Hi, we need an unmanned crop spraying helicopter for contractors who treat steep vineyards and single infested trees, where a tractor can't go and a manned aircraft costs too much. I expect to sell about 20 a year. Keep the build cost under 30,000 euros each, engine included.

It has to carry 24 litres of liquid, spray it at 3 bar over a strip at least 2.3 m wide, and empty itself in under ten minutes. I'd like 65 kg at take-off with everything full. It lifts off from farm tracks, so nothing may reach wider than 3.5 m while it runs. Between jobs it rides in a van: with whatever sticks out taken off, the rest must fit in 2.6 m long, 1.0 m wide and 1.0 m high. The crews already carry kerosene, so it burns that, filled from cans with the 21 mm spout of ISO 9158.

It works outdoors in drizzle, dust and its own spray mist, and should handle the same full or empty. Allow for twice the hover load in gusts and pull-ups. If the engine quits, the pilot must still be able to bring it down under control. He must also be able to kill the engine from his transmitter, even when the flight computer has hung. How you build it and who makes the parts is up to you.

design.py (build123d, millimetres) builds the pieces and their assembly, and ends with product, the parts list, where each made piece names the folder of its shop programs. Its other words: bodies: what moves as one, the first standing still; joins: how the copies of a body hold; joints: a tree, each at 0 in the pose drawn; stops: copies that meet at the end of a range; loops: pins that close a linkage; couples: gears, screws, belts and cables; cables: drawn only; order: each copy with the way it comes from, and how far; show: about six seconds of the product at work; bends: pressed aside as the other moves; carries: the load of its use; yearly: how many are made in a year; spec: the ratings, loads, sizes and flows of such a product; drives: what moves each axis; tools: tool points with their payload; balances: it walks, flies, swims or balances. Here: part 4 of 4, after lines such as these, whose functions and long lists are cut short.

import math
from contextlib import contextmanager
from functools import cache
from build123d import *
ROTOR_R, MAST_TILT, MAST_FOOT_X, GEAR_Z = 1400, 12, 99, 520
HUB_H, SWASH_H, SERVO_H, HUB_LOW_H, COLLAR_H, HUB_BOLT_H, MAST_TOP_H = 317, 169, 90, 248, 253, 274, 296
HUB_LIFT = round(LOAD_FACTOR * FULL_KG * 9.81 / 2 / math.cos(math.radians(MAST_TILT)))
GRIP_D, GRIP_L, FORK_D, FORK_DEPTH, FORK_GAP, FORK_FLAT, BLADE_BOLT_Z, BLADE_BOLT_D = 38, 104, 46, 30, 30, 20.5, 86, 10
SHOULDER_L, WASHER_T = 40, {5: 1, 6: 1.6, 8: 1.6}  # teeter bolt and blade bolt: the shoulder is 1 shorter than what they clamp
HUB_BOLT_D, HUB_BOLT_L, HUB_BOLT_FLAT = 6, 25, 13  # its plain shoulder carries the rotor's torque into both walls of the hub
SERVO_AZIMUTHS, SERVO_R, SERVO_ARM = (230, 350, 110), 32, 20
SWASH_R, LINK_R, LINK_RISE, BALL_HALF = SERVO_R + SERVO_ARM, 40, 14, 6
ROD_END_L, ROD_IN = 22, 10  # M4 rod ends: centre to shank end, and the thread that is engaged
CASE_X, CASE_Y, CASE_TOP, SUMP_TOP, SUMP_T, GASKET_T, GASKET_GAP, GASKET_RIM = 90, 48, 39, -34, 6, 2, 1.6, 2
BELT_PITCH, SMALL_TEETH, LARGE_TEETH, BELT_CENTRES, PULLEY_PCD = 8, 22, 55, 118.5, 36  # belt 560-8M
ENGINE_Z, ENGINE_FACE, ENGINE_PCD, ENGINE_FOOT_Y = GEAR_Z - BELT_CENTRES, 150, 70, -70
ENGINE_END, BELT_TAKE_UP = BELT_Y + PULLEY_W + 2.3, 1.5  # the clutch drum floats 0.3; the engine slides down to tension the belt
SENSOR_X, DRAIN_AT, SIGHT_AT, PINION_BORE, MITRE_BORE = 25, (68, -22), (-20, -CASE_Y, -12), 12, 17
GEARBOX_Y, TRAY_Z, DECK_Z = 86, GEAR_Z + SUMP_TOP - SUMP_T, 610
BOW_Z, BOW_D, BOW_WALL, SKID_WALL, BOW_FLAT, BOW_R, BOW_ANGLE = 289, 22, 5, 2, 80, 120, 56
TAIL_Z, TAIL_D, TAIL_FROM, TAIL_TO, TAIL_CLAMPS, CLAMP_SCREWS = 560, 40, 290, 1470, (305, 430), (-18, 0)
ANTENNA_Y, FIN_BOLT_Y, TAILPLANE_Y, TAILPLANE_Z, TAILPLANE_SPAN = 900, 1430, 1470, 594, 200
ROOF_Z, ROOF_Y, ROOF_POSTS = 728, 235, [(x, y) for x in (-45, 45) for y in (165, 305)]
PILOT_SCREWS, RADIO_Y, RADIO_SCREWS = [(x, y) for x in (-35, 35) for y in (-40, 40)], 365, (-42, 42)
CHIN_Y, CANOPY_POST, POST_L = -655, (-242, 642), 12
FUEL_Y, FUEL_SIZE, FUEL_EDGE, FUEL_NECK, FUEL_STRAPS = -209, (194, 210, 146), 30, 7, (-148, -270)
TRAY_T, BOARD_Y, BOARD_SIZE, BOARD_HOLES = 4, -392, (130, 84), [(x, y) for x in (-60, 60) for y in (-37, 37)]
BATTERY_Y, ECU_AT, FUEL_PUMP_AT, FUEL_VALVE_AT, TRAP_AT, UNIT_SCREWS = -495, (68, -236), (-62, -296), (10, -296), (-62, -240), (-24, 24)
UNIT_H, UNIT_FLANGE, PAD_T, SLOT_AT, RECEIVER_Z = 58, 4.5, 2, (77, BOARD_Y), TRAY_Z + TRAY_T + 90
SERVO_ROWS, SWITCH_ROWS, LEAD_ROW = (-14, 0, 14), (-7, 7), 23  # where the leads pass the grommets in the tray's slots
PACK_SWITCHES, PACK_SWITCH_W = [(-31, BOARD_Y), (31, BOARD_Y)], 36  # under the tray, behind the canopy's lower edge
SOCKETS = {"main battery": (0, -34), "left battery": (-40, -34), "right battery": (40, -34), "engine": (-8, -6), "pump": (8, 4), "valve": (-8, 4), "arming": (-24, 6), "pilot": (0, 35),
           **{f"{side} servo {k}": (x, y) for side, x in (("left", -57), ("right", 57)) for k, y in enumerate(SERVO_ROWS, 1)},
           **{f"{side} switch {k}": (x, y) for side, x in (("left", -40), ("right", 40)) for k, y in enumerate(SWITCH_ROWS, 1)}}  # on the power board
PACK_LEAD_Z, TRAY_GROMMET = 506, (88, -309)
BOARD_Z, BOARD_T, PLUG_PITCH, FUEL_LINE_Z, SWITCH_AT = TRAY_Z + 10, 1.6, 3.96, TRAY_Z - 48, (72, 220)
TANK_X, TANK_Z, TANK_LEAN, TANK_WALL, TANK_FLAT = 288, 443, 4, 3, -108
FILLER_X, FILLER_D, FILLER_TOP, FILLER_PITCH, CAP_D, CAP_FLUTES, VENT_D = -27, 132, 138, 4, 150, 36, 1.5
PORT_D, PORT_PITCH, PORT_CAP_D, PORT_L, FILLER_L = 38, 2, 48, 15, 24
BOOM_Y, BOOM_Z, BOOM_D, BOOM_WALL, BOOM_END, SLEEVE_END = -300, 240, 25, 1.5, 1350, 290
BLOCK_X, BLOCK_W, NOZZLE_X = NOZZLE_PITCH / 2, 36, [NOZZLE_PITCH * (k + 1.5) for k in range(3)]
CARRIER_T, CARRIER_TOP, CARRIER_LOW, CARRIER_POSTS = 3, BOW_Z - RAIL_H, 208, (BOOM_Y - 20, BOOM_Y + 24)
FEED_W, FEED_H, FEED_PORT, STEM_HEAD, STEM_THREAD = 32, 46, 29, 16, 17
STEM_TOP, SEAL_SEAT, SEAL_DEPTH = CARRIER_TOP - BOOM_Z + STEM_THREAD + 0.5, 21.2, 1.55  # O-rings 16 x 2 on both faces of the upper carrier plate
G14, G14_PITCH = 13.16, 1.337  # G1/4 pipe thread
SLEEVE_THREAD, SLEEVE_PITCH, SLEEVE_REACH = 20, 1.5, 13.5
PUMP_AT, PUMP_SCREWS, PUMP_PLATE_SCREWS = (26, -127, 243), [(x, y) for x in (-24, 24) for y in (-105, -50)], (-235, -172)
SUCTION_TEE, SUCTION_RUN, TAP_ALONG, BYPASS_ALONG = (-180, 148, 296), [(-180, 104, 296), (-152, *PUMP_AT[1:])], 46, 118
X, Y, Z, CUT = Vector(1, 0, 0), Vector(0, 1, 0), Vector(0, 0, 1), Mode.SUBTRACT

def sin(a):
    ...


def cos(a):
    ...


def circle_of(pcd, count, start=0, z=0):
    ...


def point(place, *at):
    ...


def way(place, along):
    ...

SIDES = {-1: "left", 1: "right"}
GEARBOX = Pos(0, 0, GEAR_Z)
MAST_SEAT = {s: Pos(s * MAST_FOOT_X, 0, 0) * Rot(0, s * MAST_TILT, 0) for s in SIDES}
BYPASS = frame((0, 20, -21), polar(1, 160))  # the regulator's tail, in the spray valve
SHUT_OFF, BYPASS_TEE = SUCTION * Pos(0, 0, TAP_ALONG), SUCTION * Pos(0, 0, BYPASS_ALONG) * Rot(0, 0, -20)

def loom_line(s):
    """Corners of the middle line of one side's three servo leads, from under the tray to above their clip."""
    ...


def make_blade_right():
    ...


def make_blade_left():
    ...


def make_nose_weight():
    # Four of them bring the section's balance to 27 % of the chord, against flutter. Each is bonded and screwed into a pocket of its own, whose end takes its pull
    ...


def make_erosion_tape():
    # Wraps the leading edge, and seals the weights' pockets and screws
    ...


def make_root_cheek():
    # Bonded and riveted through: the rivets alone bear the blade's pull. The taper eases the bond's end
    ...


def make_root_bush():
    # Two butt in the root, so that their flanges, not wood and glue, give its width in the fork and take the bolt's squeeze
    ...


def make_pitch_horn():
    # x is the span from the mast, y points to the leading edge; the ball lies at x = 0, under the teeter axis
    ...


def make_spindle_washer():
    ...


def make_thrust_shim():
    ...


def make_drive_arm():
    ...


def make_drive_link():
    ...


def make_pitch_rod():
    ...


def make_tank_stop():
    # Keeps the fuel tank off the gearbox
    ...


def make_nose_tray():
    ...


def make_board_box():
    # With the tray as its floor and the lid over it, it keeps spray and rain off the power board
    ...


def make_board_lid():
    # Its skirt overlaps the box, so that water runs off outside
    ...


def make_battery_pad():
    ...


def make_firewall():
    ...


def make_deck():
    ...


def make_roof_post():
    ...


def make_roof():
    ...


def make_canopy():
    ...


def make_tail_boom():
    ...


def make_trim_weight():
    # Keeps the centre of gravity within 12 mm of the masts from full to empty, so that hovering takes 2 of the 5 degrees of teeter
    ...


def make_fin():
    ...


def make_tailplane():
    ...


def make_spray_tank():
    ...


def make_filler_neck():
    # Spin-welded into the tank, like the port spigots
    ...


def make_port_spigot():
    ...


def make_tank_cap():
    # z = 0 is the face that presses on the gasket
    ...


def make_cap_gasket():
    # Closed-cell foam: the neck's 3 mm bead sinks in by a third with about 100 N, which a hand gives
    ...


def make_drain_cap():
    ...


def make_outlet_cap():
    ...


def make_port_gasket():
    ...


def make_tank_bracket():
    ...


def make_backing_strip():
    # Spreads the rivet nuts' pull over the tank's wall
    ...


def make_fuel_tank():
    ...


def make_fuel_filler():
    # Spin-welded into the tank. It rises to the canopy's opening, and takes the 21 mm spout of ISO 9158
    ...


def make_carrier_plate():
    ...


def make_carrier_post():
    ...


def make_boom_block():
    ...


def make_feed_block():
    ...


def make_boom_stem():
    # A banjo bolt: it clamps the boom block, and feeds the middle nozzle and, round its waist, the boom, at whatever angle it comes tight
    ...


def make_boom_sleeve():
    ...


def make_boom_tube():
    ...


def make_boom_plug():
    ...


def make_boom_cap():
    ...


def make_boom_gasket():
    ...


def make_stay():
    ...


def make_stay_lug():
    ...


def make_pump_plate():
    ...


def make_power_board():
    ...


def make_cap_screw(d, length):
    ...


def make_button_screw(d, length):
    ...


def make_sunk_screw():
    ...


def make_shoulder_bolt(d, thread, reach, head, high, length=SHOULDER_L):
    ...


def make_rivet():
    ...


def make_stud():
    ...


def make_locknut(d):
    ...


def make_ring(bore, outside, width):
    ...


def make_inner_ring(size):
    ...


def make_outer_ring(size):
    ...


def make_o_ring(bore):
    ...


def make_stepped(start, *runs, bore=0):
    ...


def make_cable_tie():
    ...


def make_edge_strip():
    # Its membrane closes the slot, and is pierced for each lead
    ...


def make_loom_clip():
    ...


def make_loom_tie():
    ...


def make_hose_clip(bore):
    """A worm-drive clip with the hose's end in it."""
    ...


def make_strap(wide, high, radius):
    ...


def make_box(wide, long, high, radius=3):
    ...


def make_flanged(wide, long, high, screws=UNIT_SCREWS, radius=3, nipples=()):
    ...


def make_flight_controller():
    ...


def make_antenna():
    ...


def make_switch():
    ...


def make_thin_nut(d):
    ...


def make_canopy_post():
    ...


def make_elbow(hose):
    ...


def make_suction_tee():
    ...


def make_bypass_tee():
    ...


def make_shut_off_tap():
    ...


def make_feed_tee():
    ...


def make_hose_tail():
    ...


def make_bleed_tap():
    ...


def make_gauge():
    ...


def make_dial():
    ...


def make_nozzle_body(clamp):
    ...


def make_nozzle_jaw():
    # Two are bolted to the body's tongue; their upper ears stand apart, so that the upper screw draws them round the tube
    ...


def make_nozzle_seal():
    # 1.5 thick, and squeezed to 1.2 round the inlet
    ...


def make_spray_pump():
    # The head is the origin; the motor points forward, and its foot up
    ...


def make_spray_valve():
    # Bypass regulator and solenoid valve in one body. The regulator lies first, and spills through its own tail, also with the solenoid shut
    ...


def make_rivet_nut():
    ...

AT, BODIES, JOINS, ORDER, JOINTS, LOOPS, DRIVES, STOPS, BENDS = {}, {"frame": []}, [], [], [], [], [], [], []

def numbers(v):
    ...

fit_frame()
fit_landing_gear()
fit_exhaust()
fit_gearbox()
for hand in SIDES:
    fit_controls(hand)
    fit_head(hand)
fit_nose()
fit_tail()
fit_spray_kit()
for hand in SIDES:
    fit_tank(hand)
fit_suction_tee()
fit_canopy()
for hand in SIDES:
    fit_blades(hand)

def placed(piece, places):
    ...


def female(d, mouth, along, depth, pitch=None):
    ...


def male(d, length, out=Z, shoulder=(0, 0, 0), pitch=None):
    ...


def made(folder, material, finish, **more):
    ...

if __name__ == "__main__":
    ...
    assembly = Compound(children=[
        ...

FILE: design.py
        *placed(make_inner_ring("6902"), AT["Bearing 6902 inner"]),  # Bearing 6902 inner
        *placed(make_outer_ring("6902"), AT["Bearing 6902 outer"]),  # Bearing 6902 outer
        *placed(make_thrust_shim(), AT["Thrust shim"]),  # Thrust shim
        *placed(make_ring(16, 28, 6.18), AT["Thrust bearing cage"]),  # Thrust bearing cage
        *placed(make_ring(15, 27.6, 2.8), AT["Thrust bearing washer"]),  # Thrust bearing washer
        *placed(make_pitch_horn(), AT["Pitch horn"]),  # Pitch horn
        *placed(make_spindle_washer(), AT["Spindle washer"]),  # Spindle washer
        *placed(make_cap_screw(8, 20), AT["Cap screw M8x20"]),  # Cap screw M8x20
        *placed(make_shoulder_bolt(HUB_BOLT_D, 5, 9.5, 10, 4.5, HUB_BOLT_L), AT["Hub bolt"]),  # Hub bolt
        *placed(make_ring(5.3, 10, WASHER_T[5]), AT["Washer M5"]),  # Washer M5
        *placed(make_locknut(5), AT["Locknut M5"]),  # Locknut M5
        *placed(make_locknut(6), AT["Locknut M6"]),  # Locknut M6
        *placed(make_drive_link(), AT["Drive link"]),  # Drive link
        *placed(make_stud(), AT["Stud M4x20"]),  # Stud M4x20
        *placed(make_drive_arm(), AT["Drive arm"]),  # Drive arm
        *placed(make_stepped(-7, (4, 0), (4.96, 6.4), (9, 9.4)), AT["Shoulder screw"]),  # Shoulder screw
        *placed(make_pitch_rod(), AT["Pitch rod"]),  # Pitch rod
        *placed(make_nose_tray(), AT["Nose tray"]),  # Nose tray
        *placed(make_ring(3, 4.2, 10), AT["Standoff"]),  # Standoff
        *placed(make_edge_strip(), AT["Edge strip"]),  # Edge strip
        *placed(make_stepped(-1.5, (10, 0), (8, TRAY_T), (11, TRAY_T + 1.5), bore=5.1), AT["Small grommet"]),  # Small grommet
        *placed(make_flanged(38, 46, UNIT_H), AT["Engine controller"]),  # Engine controller
        *placed(make_flanged(28, 28, UNIT_H, radius=13, nipples=(X, -Y)), AT["Fuel pump"]),  # Fuel pump
        *placed(make_flanged(22, 22, UNIT_H, radius=5, nipples=(-X, -Y)), AT["Fuel valve"]),  # Fuel valve
        *placed(make_flanged(36, 36, UNIT_H, radius=17, nipples=(Y, -Y)), AT["Bubble trap"]),  # Bubble trap
        *placed(make_flanged(PACK_SWITCH_W, 30, 30, nipples=[Z]), AT["Pack switch"]),  # Pack switch
        # It hangs under the tray
        *placed(make_firewall(), AT["Firewall"]),  # Firewall
        *placed(make_power_board(), AT["Power board"]),  # Power board
        *placed(make_board_box(), AT["Board box"]),  # Board box
        *placed(make_board_lid(), AT["Board lid"]),  # Board lid
        *placed(make_cap_screw(4, 60), AT["Cap screw M4x60"]),  # Cap screw M4x60
        *placed(make_box(46, 28, 14), AT["Receiver"]),  # Receiver
        *placed(make_battery_pad(), AT["Battery pad"]),  # Battery pad
        *placed(make_box(44, 138, 30), AT["Main battery"]),  # Main battery
        *placed(make_box(36, 104, 30), AT["Servo battery"]),  # Servo battery
        *placed(make_strap(44, TRAY_T + PAD_T + 30, 3), AT["Short strap"]),  # Short strap
        *placed(make_strap(116, TRAY_T + PAD_T + 30, 3), AT["Battery strap"]),  # Battery strap
        *placed(make_fuel_tank(), AT["Fuel tank"]),  # Fuel tank
        *placed(make_tank_stop(), AT["Tank stop"]),  # Tank stop
        *placed(make_strap(FUEL_SIZE[0], TRAY_T + FUEL_SIZE[2], FUEL_EDGE), AT["Tank strap"]),  # Tank strap
        *placed(make_port_spigot(), AT["Port spigot"]),  # Port spigot
        *placed(make_port_gasket(), AT["Port gasket"]),  # Port gasket
        *placed(make_outlet_cap(), AT["Outlet cap"]),  # Outlet cap
        *placed(make_elbow(5), AT["Fuel pickup"]),  # Fuel pickup
        *placed(make_fuel_filler(), AT["Fuel filler"]),  # Fuel filler
        *placed(make_tail_boom(), AT["Tail boom"]),  # Tail boom
        *placed(make_antenna(), AT["Satellite antenna"]),  # Satellite antenna
        *placed(make_cable_tie(), AT["Cable tie"]),  # Cable tie
        *placed(make_loom_clip(), AT["Loom clip"]),  # Loom clip
        *placed(make_loom_tie(), AT["Loom tie"]),  # Loom tie
        *placed(make_trim_weight(), AT["Trim weight"]),  # Trim weight
        *placed(make_fin(), AT["Fin"]),  # Fin
        *placed(make_tailplane(), AT["Tailplane"]),  # Tailplane
        *placed(make_cap_screw(4, 55), AT["Cap screw M4x55"]),  # Cap screw M4x55
        *placed(make_locknut(4), AT["Locknut M4"]),  # Locknut M4
        *placed(make_deck(), AT["Deck"]),  # Deck
        *placed(make_roof_post(), AT["Roof post"]),  # Roof post
        *placed(make_button_screw(4, 10), AT["Button screw M4x10"]),  # Button screw M4x10
        *placed(make_flanged(72, 50, 22, RADIO_SCREWS), AT["Radio"]),  # Radio
        *placed(make_button_screw(3, 12), AT["Button screw M3x12"]),  # Button screw M3x12
        *placed(make_locknut(3), AT["Locknut M3"]),  # Locknut M3
        *placed(make_switch(), AT["Arming switch"]),  # Arming switch
        *placed(make_thin_nut(6), AT["Switch nut"]),  # Switch nut
        *placed(make_roof(), AT["Roof"]),  # Roof
        *placed(make_flight_controller(), AT["Flight controller"]),  # Flight controller
        *placed(make_spray_pump(), AT["Spray pump"]),  # Spray pump
        *placed(make_pump_plate(), AT["Pump plate"]),  # Pump plate
        *placed(make_spray_valve(), AT["Spray valve"]),  # Spray valve
        *placed(make_stepped(-9, (G14, 0), (22, 8), (38, 62), (22, 68), (16, 88), bore=9), AT["Strainer"]),  # Strainer
        *placed(make_ring(13, 15.5, 7), AT["Small ear clip"]),  # Small ear clip
        *placed(make_ring(16, 18.5, 7), AT["Ear clip"]),  # Ear clip
        *placed(make_carrier_plate(), AT["Carrier plate"]),  # Carrier plate
        *placed(make_stepped(-1.5, (21, 0), (18, CARRIER_T), (24, CARRIER_T + 1.5), bore=14), AT["Grommet"]),  # Grommet
        *placed(make_carrier_post(), AT["Carrier post"]),  # Carrier post
        *placed(make_flanged(30, 26, 18), AT["Height sensor"]),  # Height sensor
        *placed(make_cap_screw(5, 80), AT["Cap screw M5x80"]),  # Cap screw M5x80
        *placed(make_boom_block(), AT["Boom block"]),  # Boom block
        *placed(make_o_ring(16), AT["O-ring 16x2"]),  # O-ring 16x2
        *placed(make_boom_sleeve(), AT["Boom sleeve"]),  # Boom sleeve
        *placed(make_boom_tube(), AT["Boom tube"]),  # Boom tube
        *placed(make_nozzle_body(True), AT["Nozzle body"]),  # Nozzle body
        *placed(make_stepped(-6, (8, 0), (17, 9)), AT["Nozzle button"]),  # Nozzle button
        *placed(make_ring(1.5, 12, 36), AT["Nozzle tip"]),  # Nozzle tip
        *placed(make_nozzle_seal(), AT["Nozzle seal"]),  # Nozzle seal
        *placed(make_nozzle_jaw(), AT["Nozzle jaw"]),  # Nozzle jaw
        *placed(make_button_screw(4, 30), AT["Button screw M4x30"]),  # Button screw M4x30
        *placed(make_boom_plug(), AT["Boom plug"]),  # Boom plug
        *placed(make_boom_gasket(), AT["Boom gasket"]),  # Boom gasket
        *placed(make_boom_cap(), AT["Boom cap"]),  # Boom cap
        *placed(make_stay_lug(), AT["Stay lug"]),  # Stay lug
        *placed(make_feed_block(), AT["Feed block"]),  # Feed block
        *placed(make_feed_tee(), AT["Feed tee"]),  # Feed tee
        *placed(make_hose_clip(13), AT["Hose clip"]),  # Hose clip
        *placed(make_bleed_tap(), AT["Bleed tap"]),  # Bleed tap
        *placed(make_boom_stem(), AT["Boom stem"]),  # Boom stem
        *placed(make_o_ring(12.5), AT["O-ring 12.5x2"]),  # O-ring 12.5x2
        *placed(make_nozzle_body(False), AT["Middle nozzle body"]),  # Middle nozzle body
        *placed(make_stay(), AT["Stay"]),  # Stay
        *placed(make_cap_screw(4, 30), AT["Cap screw M4x30"]),  # Cap screw M4x30
        *placed(make_cap_screw(4, 25), AT["Cap screw M4x25"]),  # Cap screw M4x25
        *placed(make_hose_tail(), AT["Hose tail"]),  # Hose tail
        *placed(make_gauge(), AT["Gauge"]),  # Gauge
        *placed(make_dial(), AT["Gauge dial"]),  # Gauge dial
        *placed(make_spray_tank(), AT["Spray tank"]),  # Spray tank
        *placed(make_backing_strip(), AT["Backing strip"]),  # Backing strip
        *placed(make_rivet_nut(), AT["Rivet nut"]),  # Rivet nut
        *placed(make_tank_bracket(), AT["Tank bracket"]),  # Tank bracket
        *placed(make_button_screw(6, 14), AT["Button screw M6x14"]),  # Button screw M6x14
        *placed(make_filler_neck(), AT["Filler neck"]),  # Filler neck
        *placed(make_cap_gasket(), AT["Cap gasket"]),  # Cap gasket
        *placed(make_tank_cap(), AT["Tank cap"]),  # Tank cap
        *placed(make_stepped(-6, (9.2, 0), (14, 2), (5, 12), bore=3), AT["Return nipple"]),  # Return nipple
        *placed(make_elbow(13), AT["Tank elbow"]),  # Tank elbow
        *placed(make_drain_cap(), AT["Drain cap"]),  # Drain cap
        *placed(make_hose_clip(16), AT["Suction clip"]),  # Suction clip
        *placed(make_stepped(-6, (9.2, 0), (14, 2)), AT["Blind plug"]),  # Blind plug
        *placed(make_suction_tee(), AT["Suction tee"]),  # Suction tee
        *placed(make_shut_off_tap(), AT["Shut-off tap"]),  # Shut-off tap
        *placed(make_bypass_tee(), AT["Bypass tee"]),  # Bypass tee
        *placed(make_canopy_post(), AT["Canopy post"]),  # Canopy post
        *placed(make_canopy(), AT["Canopy"]),  # Canopy
        *placed(make_blade_left(), AT["Blade left"]),  # Blade left
        *placed(make_nose_weight(), AT["Nose weight"]),  # Nose weight
        *placed(make_sunk_screw(), AT["Sunk screw M3x8"]),  # Sunk screw M3x8
        *placed(make_erosion_tape(), AT["Erosion tape"]),  # Erosion tape
        *placed(make_root_bush(), AT["Root bush"]),  # Root bush
        *placed(make_root_cheek(), AT["Root cheek"]),  # Root cheek
        *placed(make_rivet(), AT["Rivet 6x22"]),  # Rivet 6x22
        *placed(make_shoulder_bolt(BLADE_BOLT_D, 8, 13, 16, 4), AT["Blade bolt"]),  # Blade bolt
        *placed(make_ring(8.4, 16, WASHER_T[8]), AT["Washer M8"]),  # Washer M8
        *placed(make_locknut(8), AT["Locknut M8"]),  # Locknut M8
        *placed(make_blade_right(), AT["Blade right"]),  # Blade right
    ])

PIECES = {
    "Side plate": made("side_plate", "aluminium 7075-T6", "#1c1c1e paint"),
    "Cross member": made("cross_member", "aluminium 6061-T6", "#1c1c1e paint"),
    "Keel": made("keel", "aluminium 6061-T6", "#1c1c1e paint"),
    "Tail clamp": made("tail_clamp", "aluminium 6061-T6", "#1c1c1e paint"),
    "Engine mount": made("engine_mount", "aluminium 6061-T6", "#1c1c1e paint"),
    "Small pulley": made("small_pulley", "aluminium 7075-T6", "#1c1c1e paint"),
    "Pulley flange": made("pulley_flange", "aluminium 6061-T6", "aluminium"),
    "End washer": made("end_washer", "stainless steel 304", "stainless steel"),
    "Outrigger": made("outrigger", "aluminium 6061-T6", "#1c1c1e paint"),
    "Keel stiffener": made("keel_stiffener", "aluminium 6061-T6", "aluminium"),
    "Loom post": made("loom_post", "aluminium 6061-T6", "aluminium"),
    "Saddle": made("saddle", "aluminium 6061-T6", "#1c1c1e paint"),
    "Bow": made("bow", "aluminium 6061-T6", "aluminium"),
    "Skid tee": made("skid_tee", "aluminium 6061-T6", "aluminium"),
    "Stay clamp": made("stay_clamp", "aluminium 6061-T6", "#1c1c1e paint"),
    "Rail": made("rail", "aluminium 7075-T6", "aluminium"),
    "Heat shield": made("heat_shield", "stainless steel 304", "stainless steel"),
    "Skid": made("skid", "aluminium 6061-T6", "aluminium"),
    "Exhaust pipe": made("exhaust_pipe", "stainless steel 304", "blackened steel"),
    "Exhaust knee": made("exhaust_knee", "stainless steel 304", "blackened steel"),
    "Sump plate": made("sump_plate", "aluminium 6061-T6", "#1c1c1e paint"),
    "Cross shaft": made("cross_shaft", "alloy steel 42CrMo4", "steel"),
    "Mitre gear": made("mitre_gear", "case-hardening steel 16MnCr5", "steel"),
    "Pedestal": made("pedestal", "aluminium 6061-T6", "aluminium"),
    "Pinion": made("pinion", "case-hardening steel 16MnCr5", "steel"),
    "Sump gasket": made("sump_gasket", "rubber NBR", "black rubber"),
    "Gear case": made("gear_case", "aluminium 6061-T6", "#1c1c1e paint"),
    "Input cartridge": made("input_cartridge", "aluminium 6061-T6", "#1c1c1e paint"),
    "Input shaft": made("input_shaft", "alloy steel 42CrMo4", "steel"),
    "Seal sleeve": made("seal_sleeve", "stainless steel 303", "stainless steel"),
    "Gear lid": made("gear_lid", "aluminium 6061-T6", "#1c1c1e paint"),
    "Mast": made("mast", "alloy steel 42CrMo4", "steel"),
    "Crown wheel": made("crown_wheel", "case-hardening steel 16MnCr5", "steel"),
    "Tower": made("tower", "aluminium 6061-T6", "aluminium"),
    "Large pulley": made("large_pulley", "aluminium 7075-T6", "#1c1c1e paint"),
    "Servo foot": made("servo_foot", "aluminium 6061-T6", "aluminium"),
    "Servo plate": made("servo_plate", "aluminium 6061-T6", "aluminium"),
    "Servo post": made("servo_post", "aluminium 6061-T6", "aluminium"),
    "Swash guide": made("swash_guide", "aluminium 7075-T6", "#1c1c1e paint"),
    "Fixed ring": made("fixed_ring", "aluminium 7075-T6", "aluminium"),
    "Turning ring": made("turning_ring", "aluminium 7075-T6", "aluminium"),
    "Guide roller": made("guide_roller", "acetal (POM)", "black plastic"),
    "Pushrod": made("pushrod", "stainless steel 304", "stainless steel"),
    "Hub": made("hub", "aluminium 7075-T6", "aluminium"),
    "Spindle": made("spindle", "alloy steel 42CrMo4", "steel"),
    "Teeter sleeve": made("teeter_sleeve", "stainless steel 303", "stainless steel"),
    "Damper": made("damper", "rubber NBR", "black rubber"),
    "Grip": made("grip", "aluminium 7075-T6", "aluminium"),
    "Thrust shim": made("thrust_shim", "stainless steel 304", "stainless steel"),
    "Pitch horn": made("pitch_horn", "aluminium 7075-T6", "aluminium"),
    "Spindle washer": made("spindle_washer", "alloy steel 42CrMo4", "steel"),
    "Drive link": made("drive_link", "aluminium 7075-T6", "aluminium"),
    "Drive arm": made("drive_arm", "aluminium 7075-T6", "aluminium"),
    "Pitch rod": made("pitch_rod", "stainless steel 304", "stainless steel"),
    "Nose tray": made("nose_tray", "aluminium 7075-T6", "#1c1c1e paint"),
    "Firewall": made("firewall", "stainless steel 304", "stainless steel"),
    "Power board": made("power_board", "FR4", "green plastic"),
    "Board box": made("board_box", "PA12", "black plastic"),
    "Board lid": made("board_lid", "PA12", "black plastic"),
    "Battery pad": made("battery_pad", "rubber NBR", "black rubber"),
    "Fuel tank": made("fuel_tank", "HDPE", "black plastic"),
    "Tank stop": made("tank_stop", "aluminium 5052-H32", "#1c1c1e paint"),
    "Port spigot": made("port_spigot", "HDPE", "white plastic", threads=[male(PORT_D, PORT_L - 4, pitch=PORT_PITCH)]),
    "Fuel filler": made("fuel_filler", "HDPE", "black plastic", threads=[male(PORT_D, PORT_L - 4, pitch=PORT_PITCH)]),
    "Port gasket": made("port_gasket", "rubber FKM", "black rubber"),
    "Outlet cap": made("outlet_cap", "HDPE", "#e0261e plastic", threads=[female(PORT_D, (0, 0, -16), Z, 12, PORT_PITCH)]),
    "Tail boom": made("tail_boom", "aluminium 6061-T6", "white paint"),
    "Trim weight": made("trim_weight", "brass C360", "brass"),
    "Fin": made("fin", "PA12", "white paint"),
    "Tailplane": made("tailplane", "PA12", "white paint"),
    "Deck": made("deck", "aluminium 6061-T6", "#1c1c1e paint"),
    "Roof post": made("roof_post", "aluminium 6061-T6", "#1c1c1e paint"),
    "Roof": made("roof", "PA12", "white paint"),
    "Pump plate": made("pump_plate", "aluminium 6061-T6", "#1c1c1e paint"),
    "Carrier plate": made("carrier_plate", "aluminium 6061-T6", "#1c1c1e paint"),
    "Carrier post": made("carrier_post", "aluminium 6061-T6", "aluminium"),
    "Boom block": made("boom_block", "aluminium 6061-T6", "aluminium", threads=[female(SLEEVE_THREAD, (BLOCK_W / 2 + 4, 0, 0), -X, SLEEVE_REACH + 2.5, SLEEVE_PITCH)]),
    "Boom sleeve": made("boom_sleeve", "aluminium 7075-T6", "aluminium", threads=[male(SLEEVE_THREAD, SLEEVE_REACH - 2.5, Z, (0, 0, -2.5), SLEEVE_PITCH)]),
    "Boom tube": made("boom_tube", "aluminium 6061-T6", "#1c1c1e paint"),
    "Boom plug": made("boom_plug", "PVC", "black plastic", threads=[male(24, 14, Z, (0, 0, 42), 2)]),
    "Boom gasket": made("boom_gasket", "rubber FKM", "black rubber"),
    "Boom cap": made("boom_cap", "PVC", "black plastic", threads=[female(24, (0, 0, -18), Z, 14, 2)]),
    "Stay lug": made("stay_lug", "aluminium 5052-H32", "#1c1c1e paint"),
    "Feed block": made("feed_block", "aluminium 6061-T6", "aluminium", threads=[female(16, (0, 0, SEAL_DEPTH), Z, STEM_THREAD + 3 - SEAL_DEPTH, 1.5)]),
    "Boom stem": made("boom_stem", "aluminium 6061-T6", "#1c1c1e paint", threads=[male(16, STEM_THREAD, Z, (0, 0, STEM_TOP), 1.5)]),
    "Stay": made("stay", "aluminium 6061-T6", "aluminium"),
    "Spray tank": made("spray_tank", "HDPE", "white plastic"),
    "Backing strip": made("backing_strip", "stainless steel 316", "stainless steel"),
    "Tank bracket": made("tank_bracket", "aluminium 5052-H32", "#1c1c1e paint"),
    "Filler neck": made("filler_neck", "HDPE", "white plastic", threads=[male(FILLER_D, FILLER_L - 7, pitch=FILLER_PITCH)]),
    "Cap gasket": made("cap_gasket", "foam", "black rubber"),
    "Tank cap": made("tank_cap", "HDPE", "#e0261e plastic", threads=[female(FILLER_D, (0, 0, -24), Z, 16, FILLER_PITCH)]),
    "Drain cap": made("drain_cap", "HDPE", "#e0261e plastic", threads=[female(PORT_D, (0, 0, -16), Z, 12, PORT_PITCH)]),
    "Canopy": made("canopy", "HDPE", "white plastic"),
    "Blade left": made("blade_left", "spruce", "white paint"),
    "Nose weight": made("nose_weight", "brass C260", "brass"),
    "Root bush": made("root_bush", "stainless steel 303", "stainless steel"),
    "Root cheek": made("root_cheek", "aluminium 7075-T6", "aluminium"),
    "Blade right": made("blade_right", "spruce", "white paint"),
    "Engine": {"bought": "turboshaft motor (kerosene gas turbine engine) 10.6 kW, output 7125 rpm, with 12 V 60 W starter and igniter", "finish": "#6e6864 paint", "grams": 3000, "threads": [female(5, at, -Z, 12) for at in circle_of(ENGINE_PCD, 4, 45, ENGINE_FACE)]},
    "Intake screen": {"bought": "turboshaft motor (kerosene gas turbine engine) 10.6 kW, output 7125 rpm, with 12 V 60 W starter and igniter", "finish": "grey paint", "grams": 60},
    "Starter": {"bought": "turboshaft motor (kerosene gas turbine engine) 10.6 kW, output 7125 rpm, with 12 V 60 W starter and igniter", "finish": "#1f6fb5 paint", "grams": 140},
    "Engine shaft": {"bought": "turboshaft motor (kerosene gas turbine engine) 10.6 kW, output 7125 rpm, with 12 V 60 W starter and igniter", "finish": "steel", "grams": 300, "threads": [female(5, (0, 0, ENGINE_END), -Z, 12)]},
    "Cap screw M5x20": {"bought": "ISO4762 M5x20", "finish": "stainless steel"},
    "Key 5x12": {"bought": "parallel key DIN 6885 A 5 x 5 x 12, 42CrMo4", "finish": "steel", "grams": 2},
    "Clutch shoes": {"bought": "centrifugal clutch 76 mm, 25 Nm", "finish": "steel", "grams": 300},
    "Clutch drum": {"bought": "centrifugal clutch 76 mm, 25 Nm", "finish": "blackened steel", "grams": 280, "threads": [female(4, at, -Z, 10) for at in circle_of(PULLEY_PCD, 4)]},
    "Cap screw M4x35": {"bought": "ISO4762 M4x35", "finish": "stainless steel"},
    "Button screw M5x12": {"bought": "ISO7380 M5x12", "finish": "stainless steel"},
    "Dowel 4x30": {"bought": "ISO2338 4x30"},
    "Cap screw M5x30": {"bought": "ISO4762 M5x30", "finish": "stainless steel"},
    "Exhaust clamp": {"bought": "band clamp 60 mm, stainless", "finish": "stainless steel", "grams": 35},
    "Square key 5x12": {"bought": "parallel key DIN 6885 B 5 x 5 x 12, 42CrMo4", "finish": "steel", "grams": 2},
    "Shim 17x22": {"bought": "laminated shim washer 17 x 22 x 0.5, peelable", "finish": "steel", "grams": 0.6},
    "Shim 12x22": {"bought": "laminated shim washer 12 x 22 x 0.5, peelable", "finish": "steel", "grams": 1},
    "Shim 22x32": {"bought": "laminated shim washer 22 x 32 x 0.5, peelable", "finish": "steel", "grams": 1.7},
    "Shim 41x47": {"bought": "laminated shim washer 41 x 47 x 0.5, peelable", "finish": "steel", "grams": 1.6},
    "Bearing 6003 inner": {"bought": "BEARING 6003"},
    "Bearing 6003 outer": {"bought": "BEARING 6003"},
    "Key 4x18": {"bought": "parallel key DIN 6885 B 4 x 4 x 18, 42CrMo4", "finish": "steel", "grams": 2},
    "Bonded seal": {"bought": "bonded sealing washer 5.7 x 10 x 1, steel and NBR", "finish": "steel", "grams": 0.5},
    "Cap screw M5x16": {"bought": "ISO4762 M5x16", "finish": "stainless steel"},
    "Dowel 5x12": {"bought": "ISO2338 5x12"},
    "Cap screw M4x16": {"bought": "ISO4762 M4x16", "finish": "stainless steel"},
    "Drain plug": {"bought": "magnetic drain plug M8 with sealing ring", "finish": "steel", "grams": 9, "threads": [male(8, 7)]},
    "Sight glass": {"bought": "oil sight glass M10 with sealing ring", "finish": "brass", "grams": 10, "threads": [male(10, 8)]},
    "Breather": {"bought": "breather and filler plug M8", "finish": "brass", "grams": 10, "threads": [male(8, 7)]},
    "Speed sensor": {"bought": "Hall gear-tooth sensor M8, 5 V", "finish": "stainless steel", "grams": 14, "threads": [male(8, 17)]},
    "O-ring 57x2": {"bought": "ORING 57x2"},
    "Bearing 6004 inner": {"bought": "BEARING 6004"},
    "Bearing 6004 outer": {"bought": "BEARING 6004"},
    "Input seal": {"bought": "radial shaft seal 25 x 42 x 6, FKM", "finish": "black rubber", "grams": 10, "material": "rubber"},
    "O-ring 113x2": {"bought": "ORING 113x2"},
    "Bearing 7005 inner": {"bought": "angular-contact ball bearing 7005-2RZ, 25 x 47 x 12", "finish": "steel", "grams": 25},
    "Bearing 7005 outer": {"bought": "angular-contact ball bearing 7005-2RZ, 25 x 47 x 12", "finish": "steel", "grams": 50},
    "Key 6x14": {"bought": "parallel key DIN 6885 B 6 x 6 x 14, 42CrMo4", "finish": "steel", "grams": 4},
    "Mast nut": {"bought": "shaft nut KM4, M20x1", "finish": "steel", "grams": 20, "threads": [female(20, (0, 0, 0), Z, 6, 1)]},
    "Tab washer": {"bought": "lock washer MB4", "finish": "steel", "grams": 4},
    "Bearing 6903 inner": {"bought": "ball bearing 6903-2RS, 17 x 30 x 7", "finish": "steel", "grams": 6},
    "Bearing 6903 outer": {"bought": "ball bearing 6903-2RS, 17 x 30 x 7", "finish": "steel", "grams": 12},
    "Button screw M4x12": {"bought": "ISO7380 M4x12", "finish": "stainless steel"},
    "Freewheel inner": {"bought": "sprag freewheel 20 x 47 x 14, 50 Nm, keyways in both rings", "finish": "steel", "grams": 45},
    "Freewheel outer": {"bought": "sprag freewheel 20 x 47 x 14, 50 Nm, keyways in both rings", "finish": "steel", "grams": 75},
    "Key 3x12": {"bought": "parallel key DIN 6885 A 3 x 3 x 12, 42CrMo4", "finish": "steel", "grams": 1},
    "Bearing 6204 inner": {"bought": "ball bearing 6204-2RS, 20 x 47 x 14", "finish": "steel", "grams": 36},
    "Bearing 6204 outer": {"bought": "ball bearing 6204-2RS, 20 x 47 x 14", "finish": "steel", "grams": 70},
    "Pulley circlip": {"bought": "circlip for bores DIN 472 47 x 1.75", "finish": "blackened steel", "grams": 6},
    "Belt": {"bought": "toothed belt 560-8M-20, high-torque grade", "finish": "black rubber", "grams": 60, "material": "rubber"},
    "Servo": {"bought": "brushless servo 7.4 V, 6.8 Nm, 0.15 s per 60 deg, steel gears, magnetic sensor", "finish": "black plastic", "grams": 78},
    "Servo horn": {"bought": "brushless servo 7.4 V, 6.8 Nm, 0.15 s per 60 deg, steel gears, magnetic sensor", "finish": "aluminium", "grams": 9, "threads": [female(4, (SERVO_ARM, 0, -BALL_HALF), -Z, 8)]},
    "Button screw M3x8": {"bought": "ISO7380 M3x8", "finish": "stainless steel"},
    "Cap screw M4x90": {"bought": "ISO4762 M4x90", "finish": "stainless steel"},
    "Bearing 6809 inner": {"bought": "ball bearing 6809-2RS, 45 x 58 x 7", "finish": "steel", "grams": 15},
    "Bearing 6809 outer": {"bought": "ball bearing 6809-2RS, 45 x 58 x 7", "finish": "steel", "grams": 25},
    "Button screw M4x8": {"bought": "ISO7380 M4x8", "finish": "stainless steel"},
    "Circlip": {"bought": "snap ring SW 45 without lugs, 43.8 x 48.4 x 1.5", "finish": "blackened steel", "grams": 4},
    "Swash ball": {"bought": "spherical plain bearing GE17 FW, 17 x 35 x 20, PTFE-lined bore", "finish": "steel", "grams": 45},
    "Swash ball race": {"bought": "spherical plain bearing GE17 FW, 17 x 35 x 20, PTFE-lined bore", "finish": "steel", "grams": 35},
    "Rod end": {"bought": "rod end M4 with collared ball", "finish": "blackened steel", "grams": 7, "threads": [female(4, (ROD_END_L, 0, 0), -X, 12)]},
    "Rod end ball": {"bought": "rod end M4 with collared ball", "finish": "steel", "grams": 3},
    "Jam nut": {"bought": "ISO4035 M4", "finish": "stainless steel"},
    "Cap screw M4x20": {"bought": "ISO4762 M4x20", "finish": "stainless steel"},
    "Teeter bush": {"bought": "flanged plain bush 12 x 14 x 9, PTFE-lined steel", "finish": "steel", "grams": 4},
    "Teeter bolt": {"bought": "shoulder screw ISO 7379 8 x 40, M6, 12.9", "finish": "blackened steel", "grams": 23, "threads": [male(6, 11, Z, (0, 0, -SHOULDER_L))]},
    "Washer M6": {"bought": "ISO7089 M6"},
    "Bearing 6902 inner": {"bought": "ball bearing 6902-2RS, 15 x 28 x 7", "finish": "steel", "grams": 5},
    "Bearing 6902 outer": {"bought": "ball bearing 6902-2RS, 15 x 28 x 7", "finish": "steel", "grams": 11},
    "Thrust bearing cage": {"bought": "thrust ball bearing 51102, 15 x 28 x 9", "finish": "steel", "grams": 15},
    "Thrust bearing washer": {"bought": "thrust ball bearing 51102, 15 x 28 x 9", "finish": "steel", "grams": 8},
    "Cap screw M8x20": {"bought": "ISO4762 M8x20"},
    "Hub bolt": {"bought": "shoulder screw ISO 7379 6 x 25, M5, 12.9", "finish": "blackened steel", "grams": 9, "threads": [male(5, 9.5, Z, (0, 0, -HUB_BOLT_L))]},
    "Washer M5": {"bought": "ISO7089 M5"},
    "Locknut M5": {"bought": "ISO7040 M5"},
    "Locknut M6": {"bought": "ISO7040 M6"},
    "Stud M4x20": {"bought": "ISO4026 M4x20"},
    "Shoulder screw": {"bought": "shoulder screw 5 x 6.4, M4", "finish": "steel", "grams": 3, "threads": [male(4, 7)]},
    "Standoff": {"bought": "STANDOFF M3x10"},
    "Edge strip": {"bought": "oval membrane grommet 16 x 60 for 4 mm sheet", "finish": "black rubber", "grams": 2, "material": "rubber"},
    "Small grommet": {"bought": "rubber grommet for an 8 mm hole in 4 mm sheet", "finish": "black rubber", "grams": 0.5, "material": "rubber"},
    "Engine controller": {"bought": "turbine engine controller 12 V", "finish": "black plastic", "grams": 130},
    "Fuel pump": {"bought": "kerosene gear pump 12 V 15 W", "finish": "aluminium", "grams": 110},
    "Fuel valve": {"bought": "fuel solenoid valve 12 V 2 W, normally closed, with hand tap", "finish": "brass", "grams": 60},
    "Bubble trap": {"bought": "fuel bubble trap with filter", "finish": "black plastic", "grams": 45},
    "Pack switch": {"bought": "sealed battery isolating switch 12 V DC 50 A with locking lever", "finish": "#e0261e plastic", "grams": 50},
    "Cap screw M4x60": {"bought": "ISO4762 M4x60", "finish": "stainless steel"},
    "Receiver": {"bought": "radio control receiver 2.4 GHz, 7.4 V", "finish": "black plastic", "grams": 20},
    "Main battery": {"bought": "LiPo battery 11.1 V 5000 mAh with protection and thermistor", "finish": "black plastic", "grams": 400},
    "Servo battery": {"bought": "LiPo battery 7.4 V 4400 mAh with protection and thermistor", "finish": "black plastic", "grams": 235},
    "Short strap": {"bought": "short hook-and-loop strap 20 mm", "finish": "black fabric", "grams": 4, "material": "fabric"},
    "Battery strap": {"bought": "hook-and-loop strap 20 mm", "finish": "black fabric", "grams": 8, "material": "fabric"},
    "Tank strap": {"bought": "webbing strap 20 mm", "finish": "black fabric", "grams": 18, "material": "fabric"},
    "Fuel pickup": {"bought": "fuel tank fitting with clunk line and vent valve, G1/4", "finish": "black plastic", "grams": 20, "threads": [male(G14, 8)]},
    "Satellite antenna": {"bought": "GNSS antenna with compass, 5 V, on a 40 mm tube clamp", "finish": "white plastic", "grams": 70},
    "Cable tie": {"bought": "cable tie 200 x 3.6", "finish": "white plastic", "grams": 1},
    "Loom clip": {"bought": "nylon P-clip for a 6.5 mm bundle", "finish": "black plastic", "grams": 1},
    "Loom tie": {"bought": "cable tie 100 x 3.6", "finish": "white plastic", "grams": 0.4},
    "Cap screw M4x55": {"bought": "ISO4762 M4x55", "finish": "stainless steel"},
    "Locknut M4": {"bought": "ISO10511 M4"},
    "Button screw M4x10": {"bought": "ISO7380 M4x10", "finish": "stainless steel"},
    "Radio": {"bought": "telemetry radio 7.4 V 1 W", "finish": "#5a1a22 paint", "grams": 90},
    "Button screw M3x12": {"bought": "ISO7380 M3x12", "finish": "stainless steel"},
    "Locknut M3": {"bought": "ISO10511 M3"},
    "Arming switch": {"bought": "two-pole toggle switch 28 V 5 A, M6 bush", "finish": "stainless steel", "grams": 8, "threads": [male(6, 7, -Z, (0, 0, -2))]},
    "Switch nut": {"bought": "ISO4035 M6"},
    "Flight controller": {"bought": "flight controller 7.4 V 3 W with damped gyros, barometer and pilot override", "finish": "#4a4a26 paint", "grams": 320, "threads": [female(4, (x, y, 0), -Z, 9) for x, y in PILOT_SCREWS]},
    "Spray pump": {"bought": "diaphragm pump 12 V 48 W, 4 L/min at 3 bar", "finish": "black plastic", "grams": 720, "threads": [female(4, (x, y, BOW_Z - PUMP_AT[2]), -Z, 9) for x, y in PUMP_SCREWS] + [female(G14, (-30, 0, 0), X, 11), female(G14, (0, 22, 0), -Y, 11)]},
    "Spray valve": {"bought": "solenoid valve 12 V 5 W with 3 bar bypass regulator, G1/4", "finish": "black plastic", "grams": 210, "threads": [male(G14, 9, Y)]},
    "Strainer": {"bought": "line strainer 50 mesh, G1/4 to 13 mm hose", "finish": "dark grey plastic", "grams": 55, "threads": [male(G14, 9)]},
    "Small ear clip": {"bought": "stainless ear clip for 10 mm hose", "finish": "stainless steel", "grams": 2},
    "Ear clip": {"bought": "stainless ear clip for 13 mm hose", "finish": "stainless steel", "grams": 3},
    "Grommet": {"bought": "rubber grommet for an 18 mm hole in 3 mm sheet", "finish": "black rubber", "grams": 2, "material": "rubber"},
    "Height sensor": {"bought": "radar height sensor 5 V", "finish": "black plastic", "grams": 30},
    "Cap screw M5x80": {"bought": "ISO4762 M5x80", "finish": "stainless steel"},
    "O-ring 16x2": {"bought": "ORING 16x2"},
    "Nozzle body": {"bought": "sprayer nozzle with tube clamp or G1/4 stem, anti-drip valve, bayonet cap and 0.4 L/min tip", "finish": "black plastic", "grams": 32},
    "Nozzle button": {"bought": "sprayer nozzle with tube clamp or G1/4 stem, anti-drip valve, bayonet cap and 0.4 L/min tip", "finish": "#e0261e plastic", "grams": 2},
    "Nozzle tip": {"bought": "sprayer nozzle with tube clamp or G1/4 stem, anti-drip valve, bayonet cap and 0.4 L/min tip", "finish": "#6b3a1c plastic", "grams": 3},
    "Nozzle seal": {"bought": "sprayer nozzle with tube clamp or G1/4 stem, anti-drip valve, bayonet cap and 0.4 L/min tip", "finish": "black rubber", "grams": 0.6, "material": "rubber"},
    "Nozzle jaw": {"bought": "sprayer nozzle with tube clamp or G1/4 stem, anti-drip valve, bayonet cap and 0.4 L/min tip", "finish": "black plastic", "grams": 6},
    "Button screw M4x30": {"bought": "ISO7380 M4x30", "finish": "stainless steel"},
    "Feed tee": {"bought": "tee G1/4 to two 10 mm hose tails", "finish": "stainless steel", "grams": 70, "threads": [male(G14, 9)]},
    "Hose clip": {"bought": "hose clip for 10 mm hose", "finish": "#2a5fb0 paint", "grams": 6},
    "Bleed tap": {"bought": "bleed tap G1/4 to 4 mm tube", "finish": "#f0602a plastic", "grams": 20, "threads": [male(G14, 9)]},
    "O-ring 12.5x2": {"bought": "ORING 12.5x2"},

    "Middle nozzle body": {"bought": "sprayer nozzle with tube clamp or G1/4 stem, anti-drip valve, bayonet cap and 0.4 L/min tip", "finish": "black plastic", "grams": 32, "threads": [male(G14, 9, Z, (0, 0, -18))]},
    "Cap screw M4x30": {"bought": "ISO4762 M4x30", "finish": "stainless steel"},
    "Cap screw M4x25": {"bought": "ISO4762 M4x25", "finish": "stainless steel"},
    "Hose tail": {"bought": "hose tail G1/4 to 10 mm", "finish": "black plastic", "grams": 10, "threads": [male(G14, 9)]},
    "Gauge": {"bought": "pressure gauge 63 mm, 0 to 6 bar, G1/4", "finish": "stainless steel", "grams": 130, "threads": [male(G14, 10)]},
    "Gauge dial": {"bought": "pressure gauge 63 mm, 0 to 6 bar, G1/4", "finish": "#2f9a58 paint", "grams": 10},
    "Rivet nut": {"bought": "closed-end sealing rivet nut M6, stainless", "finish": "stainless steel", "grams": 6, "threads": [female(6, (0, 0, 1), -Z, 14)]},
    "Button screw M6x14": {"bought": "ISO7380 M6x14", "finish": "stainless steel"},
    "Return nipple": {"bought": "push-in tank nipple for 4 mm tube, FKM", "finish": "white rubber", "grams": 2, "material": "rubber"},
    "Tank elbow": {"bought": "hose elbow G1/4 to 13 mm, polypropylene", "finish": "black plastic", "grams": 16, "threads": [male(G14, 8)]},
    "Suction clip": {"bought": "hose clip for 13 mm hose", "finish": "#2a5fb0 paint", "grams": 7},
    "Blind plug": {"bought": "push-in sealing plug 8 mm, FKM", "finish": "white rubber", "grams": 1, "material": "rubber"},
    "Suction tee": {"bought": "hose tee 13 mm, polypropylene", "finish": "#e0261e plastic", "grams": 14},
    "Shut-off tap": {"bought": "ball tap with two 13 mm hose tails, polypropylene", "finish": "black plastic", "grams": 28},
    "Bypass tee": {"bought": "reducing hose tee 13, 10, 13 mm, polypropylene", "finish": "black plastic", "grams": 13},
    "Canopy post": {"bought": "rubber-metal mount 12 x 12, M4 stud and socket", "finish": "black rubber", "grams": 4, "material": "rubber", "threads": [male(4, 10), female(4, (0, 0, POST_L), -Z, 6)]},
    "Sunk screw M3x8": {"bought": "ISO10642 M3x8", "finish": "stainless steel"},
    "Erosion tape": {"bought": "self-adhesive polyurethane leading-edge tape, 50 mm wide", "finish": "white plastic", "grams": 16, "material": "TPE"},
    "Rivet 6x22": {"bought": "RIVET 6x22"},
    "Blade bolt": {"bought": "low-head shoulder screw 10 x 40, M8, 12.9", "finish": "blackened steel", "grams": 35, "threads": [male(8, 13, Z, (0, 0, -SHOULDER_L))]},
    "Washer M8": {"bought": "ISO7089 M8"},
    "Locknut M8": {"bought": "ISO7040 M8"},
}

# Supply rails:
#   7.4 V, 16 A at the servos' rated torque and 48 A with all six stalled: two servo batteries, each through an XT60 plug, a 30 A blade fuse (48 A for some seconds), a 50 A isolating switch under the nose tray and a 60 A isolating diode.
#     Each servo (2.6 A rated, 8 A stalled) has its own 10 A fuse and latched 10 A plug. Flight controller, receiver and radio have their own 3 A fuse, diode and hold-up capacitor.
#   11.1 V: main battery, through a 15 A fuse to the engine controller (starter, igniter, fuel pump, fuel valve), and a 7.5 A fuse and the arming transistor to spray pump (4 A) and spray valve (0.4 A).
#   The flight controller's loom brings the servo pulses and the gates of the pump and valve switches to the board; speed sensor, height sensor, antenna and radio plug into the flight controller.
#   The stop is on the pilot's transmitter: a channel of the receiver goes straight to the engine controller, which shuts the fuel off on that command, or when its pulses fail.
#   The arming switch is for work on the ground: one pole opens the engine controller's enable line, the other cuts the supply of spray pump and spray valve.
CABLES = []


def lay(d, finish, *corners):
    """A cable or hose along these corners, with a bend at each as wide as its runs allow, up to a limit that grows with d."""
    p = [Vector(c) for c in corners]
    runs = [b - a for a, b in zip(p, p[1:])]
    through = [(p[0], runs[0])]
    for k, (a, b) in enumerate(zip(runs, runs[1:]), 1):
        t = min(a.length * (0.95 if k == 1 else 0.48), b.length * (0.95 if k == len(runs) - 1 else 0.48), 5 * d + 40 * (a.get_angle(b) < 50))
        through += [(p[k] - a / 2, a)] * (k > 1 and a.length > 2 * t + 20)
        through += [(p[k] - a.normalized() * t, a), (p[k] + b.normalized() * t, b)] if a.get_angle(b) > 0.1 else [(p[k], a)]
    CABLES.append({"d": d, "finish": finish, "through": [["frame", numbers(at), numbers(along.normalized())] for at, along in through + [(p[-1], runs[-1])]]})


def on_tail(fitting, along):
    """A hose's way onto a tail: its tip, the ear clip, the shoulder."""
    return [point(fitting, along * reach) for reach in (28, 18, 14)]


def twin(d, pitch, first, *corners):
    """A red and a black lead side by side."""
    for s, finish in ((1, "red rubber"), (-1, "black rubber")):
        lay(d, finish, Vector(first) + X * s * pitch / 2, *(Vector(c) + Vector(s * pitch / 2, 0, s * d / 2 * (c is not corners[-1])) for c in corners))


def plugged(socket, rise):
    x, y = SOCKETS[socket]
    return [Vector(x, BOARD_Y + y, BOARD_Z + BOARD_T + z) for z in (0, rise)]


def to_pilot(x):
    return [(x, 60, 637), (x, 150, 705), (x, ROOF_Y - 47, 705)]


def to_switch(pole):
    return [(SWITCH_AT[0], SWITCH_AT[1] + pole, z) for z in (578, DECK_Z - 15)]


def aft_from_engine_controller(x):
    return [(x - 8, ECU_AT[1] + 23, 448), (x, -100, 450), (x, 135, 450), (x, 135, 560)]


def down_slot(socket, rise, s, row, low):
    """From a socket of the power board, over its edge and down through the tray."""
    plug = plugged(socket, rise)
    return [*plug, *(Vector(s * SLOT_AT[0], BOARD_Y + row, z) for z in (plug[1].Z, low))]


# Power
twin(3, 7.2, *plugged("main battery", 14.4), (0, BATTERY_Y + 55, PACK_LEAD_Z))
twin(2.5, 5, *down_slot("engine", 40, 1, LEAD_ROW, 440), (SLOT_AT[0], ECU_AT[1] - 23, 440))
twin(2.5, -PLUG_PITCH, *down_slot("pump", 32, 1, -LEAD_ROW, 390), (PUMP_AT[0], -260, 340), (PUMP_AT[0], -260, PUMP_AT[2]), Vector(PUMP_AT) - Y * 120)
twin(2, 2.5, *down_slot("valve", 33, -1, -LEAD_ROW, 390), (-40, -200, 310), (PUMP_AT[0], -43, 310), Vector(PUMP_AT) + (0, 84, 46))
twin(2, 2.5, (ECU_AT[0] - 8, -225, TRAY_Z - UNIT_H), (ECU_AT[0] - 8, -225, 404), (0, -215, 390), (0, -198, ENGINE_Z), (0, -180, ENGINE_Z))  # starter
for unit in (FUEL_PUMP_AT, FUEL_VALVE_AT):
    twin(2, 2.5, (ECU_AT[0] + unit[0] / 6, -250, TRAY_Z - UNIT_H), (ECU_AT[0] + unit[0] / 6, -250, 404), (*unit, 404), (*unit, TRAY_Z - UNIT_H))
for s, side in SIDES.items():
    twin(3.5, s * 7.2, *plugged(f"{side} battery", 14.4), (s * 40, BATTERY_Y + 52, PACK_LEAD_Z))
    for k, row in enumerate(SWITCH_ROWS, 1):  # to the pack's isolating switch and back
        lay(3.5, "red rubber", *down_slot(f"{side} switch {k}", 20, s, row, TRAY_Z - 18), (s * (PACK_SWITCHES[1][0] + PACK_SWITCH_W / 2), BOARD_Y + row, TRAY_Z - 18))
    for k, azimuth in enumerate(SERVO_AZIMUTHS, 1):
        line, seat = loom_line(s), GEARBOX * MAST_SEAT[s]
        sweep_back = (214 + 16 * s - azimuth + 180) % 360 - 180
        count = round(abs(sweep_back) / 50 - 0.3)
        round_tower = [point(seat * Rot(0, 0, azimuth + sweep_back * j / (count or 1)), SERVO_R, 48, 38 + 3 * k) for j in range(count, -1, -1)]
        hanging = [at + (X * s * cos(120 * k) - X.cross(b - a).normalized() * sin(120 * k)) * 1.7 for a, at, b in zip(line[:1] + line, line, line[1:] + line[-1:])]
        lay(3, "grey rubber", *down_slot(f"{side} servo {k}", 26, s, SERVO_ROWS[k - 1], 400 + 6 * k), *hanging, *round_tower, point(seat * Rot(0, 0, azimuth), SERVO_R, 48, SERVO_H - 10))

# Signals, each a sheathed cable with all its cores
lay(5, "black rubber", *plugged("pilot", 148), (36, -290, 640), (36, -120, 640), *to_pilot(0))
lay(3, "black rubber", (15, -325, RECEIVER_Z + 14), (15, -325, 637), (43, -285, 637), (43, -120, 637), *to_pilot(8))  # receiver
lay(3, "black rubber", (SENSOR_X, -CASE_Y - 14, GEAR_Z), (SENSOR_X, -80, GEAR_Z), (SENSOR_X, -80, 637), *to_pilot(-8))
lay(3, "black rubber", (0, BOOM_Y - 16, CARRIER_LOW + 18), (0, BOOM_Y - 16, 325), *((-TRAY_GROMMET[0], TRAY_GROMMET[1], z) for z in (380, 637)), (-36, -280, 637), (-36, -120, 637), *to_pilot(-16))  # height sensor
lay(3, "black rubber", (23, -325, RECEIVER_Z), (TRAY_GROMMET[0], -325, RECEIVER_Z), (*TRAY_GROMMET, 520), (*TRAY_GROMMET, 455), (82, ECU_AT[1] - 23, 455))  # the pilot's stop, from the receiver to the engine controller
lay(3, "black rubber", (10, RADIO_Y - 25, 625), (10, 320, 625), (10, 305, 705), (10, ROOF_Y + 47, 705))
lay(3, "black rubber", (0, ANTENNA_Y - 28, 590), (0, 830, TAIL_Z + 22), (0, 490, TAIL_Z + 22), (-35, 450, 580), (-35, 296, 578), (-12, 278, 578), (-12, 278, ROOF_Z - 40))
lay(3, "black rubber", *aft_from_engine_controller(82), (20, 140, 585), (20, 140, 705), (20, ROOF_Y - 47, 705))  # throttle and engine data
lay(3, "black rubber", *aft_from_engine_controller(88), *to_switch(-2.4))
lay(3, "black rubber", *down_slot("arming", 33, -1, LEAD_ROW, 456), (-94, -330, 456), (-94, -200, 456), (-88, -130, 450), (-88, 135, 450), (-88, 135, 570), (60, 165, 575), *to_switch(2.4))
lay(5, "black rubber", (58, ECU_AT[1] + 23, 430), (58, -180, 430), (51, -130, 410), (51, -90, 410))  # igniter, speed and temperature of the engine

# Fuel: tank, bubble trap, pump, valve, engine
lay(6, "clear", *(point(AT["Fuel pickup"][0], x, 0, 13) for x in (26, 81)), (-52, -98, 674), (-52, -98, 438), (TRAP_AT[0], -160, FUEL_LINE_Z), (TRAP_AT[0], TRAP_AT[1] + 26, FUEL_LINE_Z))
lay(6, "clear", (TRAP_AT[0], TRAP_AT[1] - 26, FUEL_LINE_Z), (FUEL_PUMP_AT[0], FUEL_PUMP_AT[1] + 22, FUEL_LINE_Z))
lay(6, "clear", (FUEL_PUMP_AT[0] + 22, FUEL_PUMP_AT[1], FUEL_LINE_Z), (FUEL_VALVE_AT[0] - 19, FUEL_VALVE_AT[1], FUEL_LINE_Z))
lay(6, "clear", *((FUEL_VALVE_AT[0], y, z) for y, z in ((FUEL_VALVE_AT[1] + 19, FUEL_LINE_Z), (-215, FUEL_LINE_Z), (-150, 452), (-92, 452))))

# Spray liquid: both tanks, tee, shut-off tap, strainer, pump, valve, both feed blocks; the regulator spills into the suction hose, and the bleed tap returns to the left tank
tee, feed_z, branch_x = Vector(SUCTION_TEE), CARRIER_TOP + FEED_PORT, FEED_W / 2 + 30 - BLOCK_X
outlets = [[point(elbow, x, 0, 21) for x in (42, 70)] for elbow in AT["Tank elbow"]]
lay(18, "#c8201e plastic", *outlets[0], tee - X * 28)
lay(18, "#c8201e plastic", *outlets[1], (100, 205, 304), (-80, 198, 303), tee + X * 57, tee + X * 28)
lay(18, "#c8201e plastic", tee - Y * 28, SUCTION_RUN[0], *on_tail(SHUT_OFF, -Z))
lay(18, "#c8201e plastic", *on_tail(SHUT_OFF, Z)[::-1], *on_tail(BYPASS_TEE, -Z))  # the stiff suction hose carries tap and tee
lay(18, "#c8201e plastic", *on_tail(BYPASS_TEE, Z)[::-1], SUCTION_RUN[1], Vector(PUMP_AT) - X * 118)
lay(14, "black rubber", *(point(AT["Spray valve"][0] * BYPASS, 0, 0, z) for z in (36, 70)), point(BYPASS_TEE, 90, 0, 0), *on_tail(BYPASS_TEE, X))
lay(14, "#b4b2b0 plastic", Vector(PUMP_AT) + (-36, 84, 0), (-110, PUMP_AT[1] + 84, PUMP_AT[2]), (branch_x, -70, 308), (branch_x, -210, feed_z), (branch_x, BOOM_Y + 30, feed_z))
lay(14, "#b4b2b0 plastic", *((x, BOOM_Y, feed_z + z) for x, z in ((branch_x + 42, 0), (-92, 0), (-45, 11), (60, 8), (115, 0), (-branch_x - 10, 0))))
tap, nipple = AT["Bleed tap"][0], AT["Return nipple"][0]
lay(6, "#e6d820 plastic", point(tap, 0, 0, 62), point(tap, 0, 0, 80), point(tap, 18, 4, 104), point(tap, 0, 22, 128), point(nipple, 0, 0, 40), point(nipple, 0, 0, 12))


def flying(turn, lift=0, tilt=0, toward=90, teeter=0, seconds=1.3):
    servos = {f"{side} servo {k}": round(lift + tilt * cos(a - toward), 1) for side in SIDES.values() for k, a in enumerate(SERVO_AZIMUTHS, 1)}
    return {"move": {"right mast": turn, "left teeter": teeter, "right teeter": teeter, **servos}, "seconds": seconds, "steady": True}


product = {
    "name": "Unmanned crop-spraying helicopter with intermeshing rotors",
    "yearly": 20,
    "pieces": PIECES,
    "bodies": BODIES,
    "joins": JOINS,  # screws without a locknut have thread locker; pipe threads and gearbox plugs have sealant
    "joints": JOINTS,
    "loops": LOOPS,
    "stops": STOPS,
    "bends": BENDS,
    "couples": [
        {"follows": "cross shaft", "drive": "right mast", "ratio": 3, "between": ["Pinion-2", "Crown wheel-2"]},
        {"follows": "left mast", "drive": "cross shaft", "ratio": -1 / 3, "between": ["Crown wheel-1", "Pinion-1"]},
        {"follows": "input shaft", "drive": "cross shaft", "ratio": -1, "between": ["Mitre gear-2", "Mitre gear-1"]},
        {"follows": "engine", "drive": "input shaft", "between": ["Small pulley-1", "Large pulley-1"], "belt": "Belt-1"},
    ],
    "drives": [{"joint": "right mast", "by": ["Engine-1", "Engine shaft-1"], "rated": 90, "peak": 99, "speed": 5700}, *DRIVES],  # 14.2 Nm through 7.5 to 1, less 7 % of losses; the two masts share this torque
    "tools": [{"on": f"Spray tank-{k}", "at": [s * TANK_X, 0, TANK_Z], "payload_kg": 12} for k, s in enumerate(SIDES, 1)],
    "carries": [{"on": ["Spray tank-1", "Spray tank-2"], "newtons": 240}],
    "balances": True,
    "cables": CABLES,
    "order": ORDER,
    "show": [flying(0, lift=20, seconds=0.8), flying(45, lift=-18, seconds=0.8), flying(180, lift=8, tilt=18), flying(360, lift=8, tilt=18, toward=0, teeter=2), flying(720, seconds=1.8)],
    "spec": {
        "grams": 37000,
        "volts": 11.1,
        "loads": [{"on": f"Hub-{k}", "newtons": HUB_LIFT, "way": numbers(way(MAST_SEAT[s], Z))} for k, s in enumerate(SIDES, 1)] + [{"in": "Boom tube-1", "bar": 3}],
        "flows": [{"of": "water", "bar": 3, "in": numbers(point(AT["Hose tail"][0], 0, 0, 36)), "out": numbers(point(AT["Nozzle tip"][-2], 0, 0, 3)), "bore": 1.2}],
    },
}
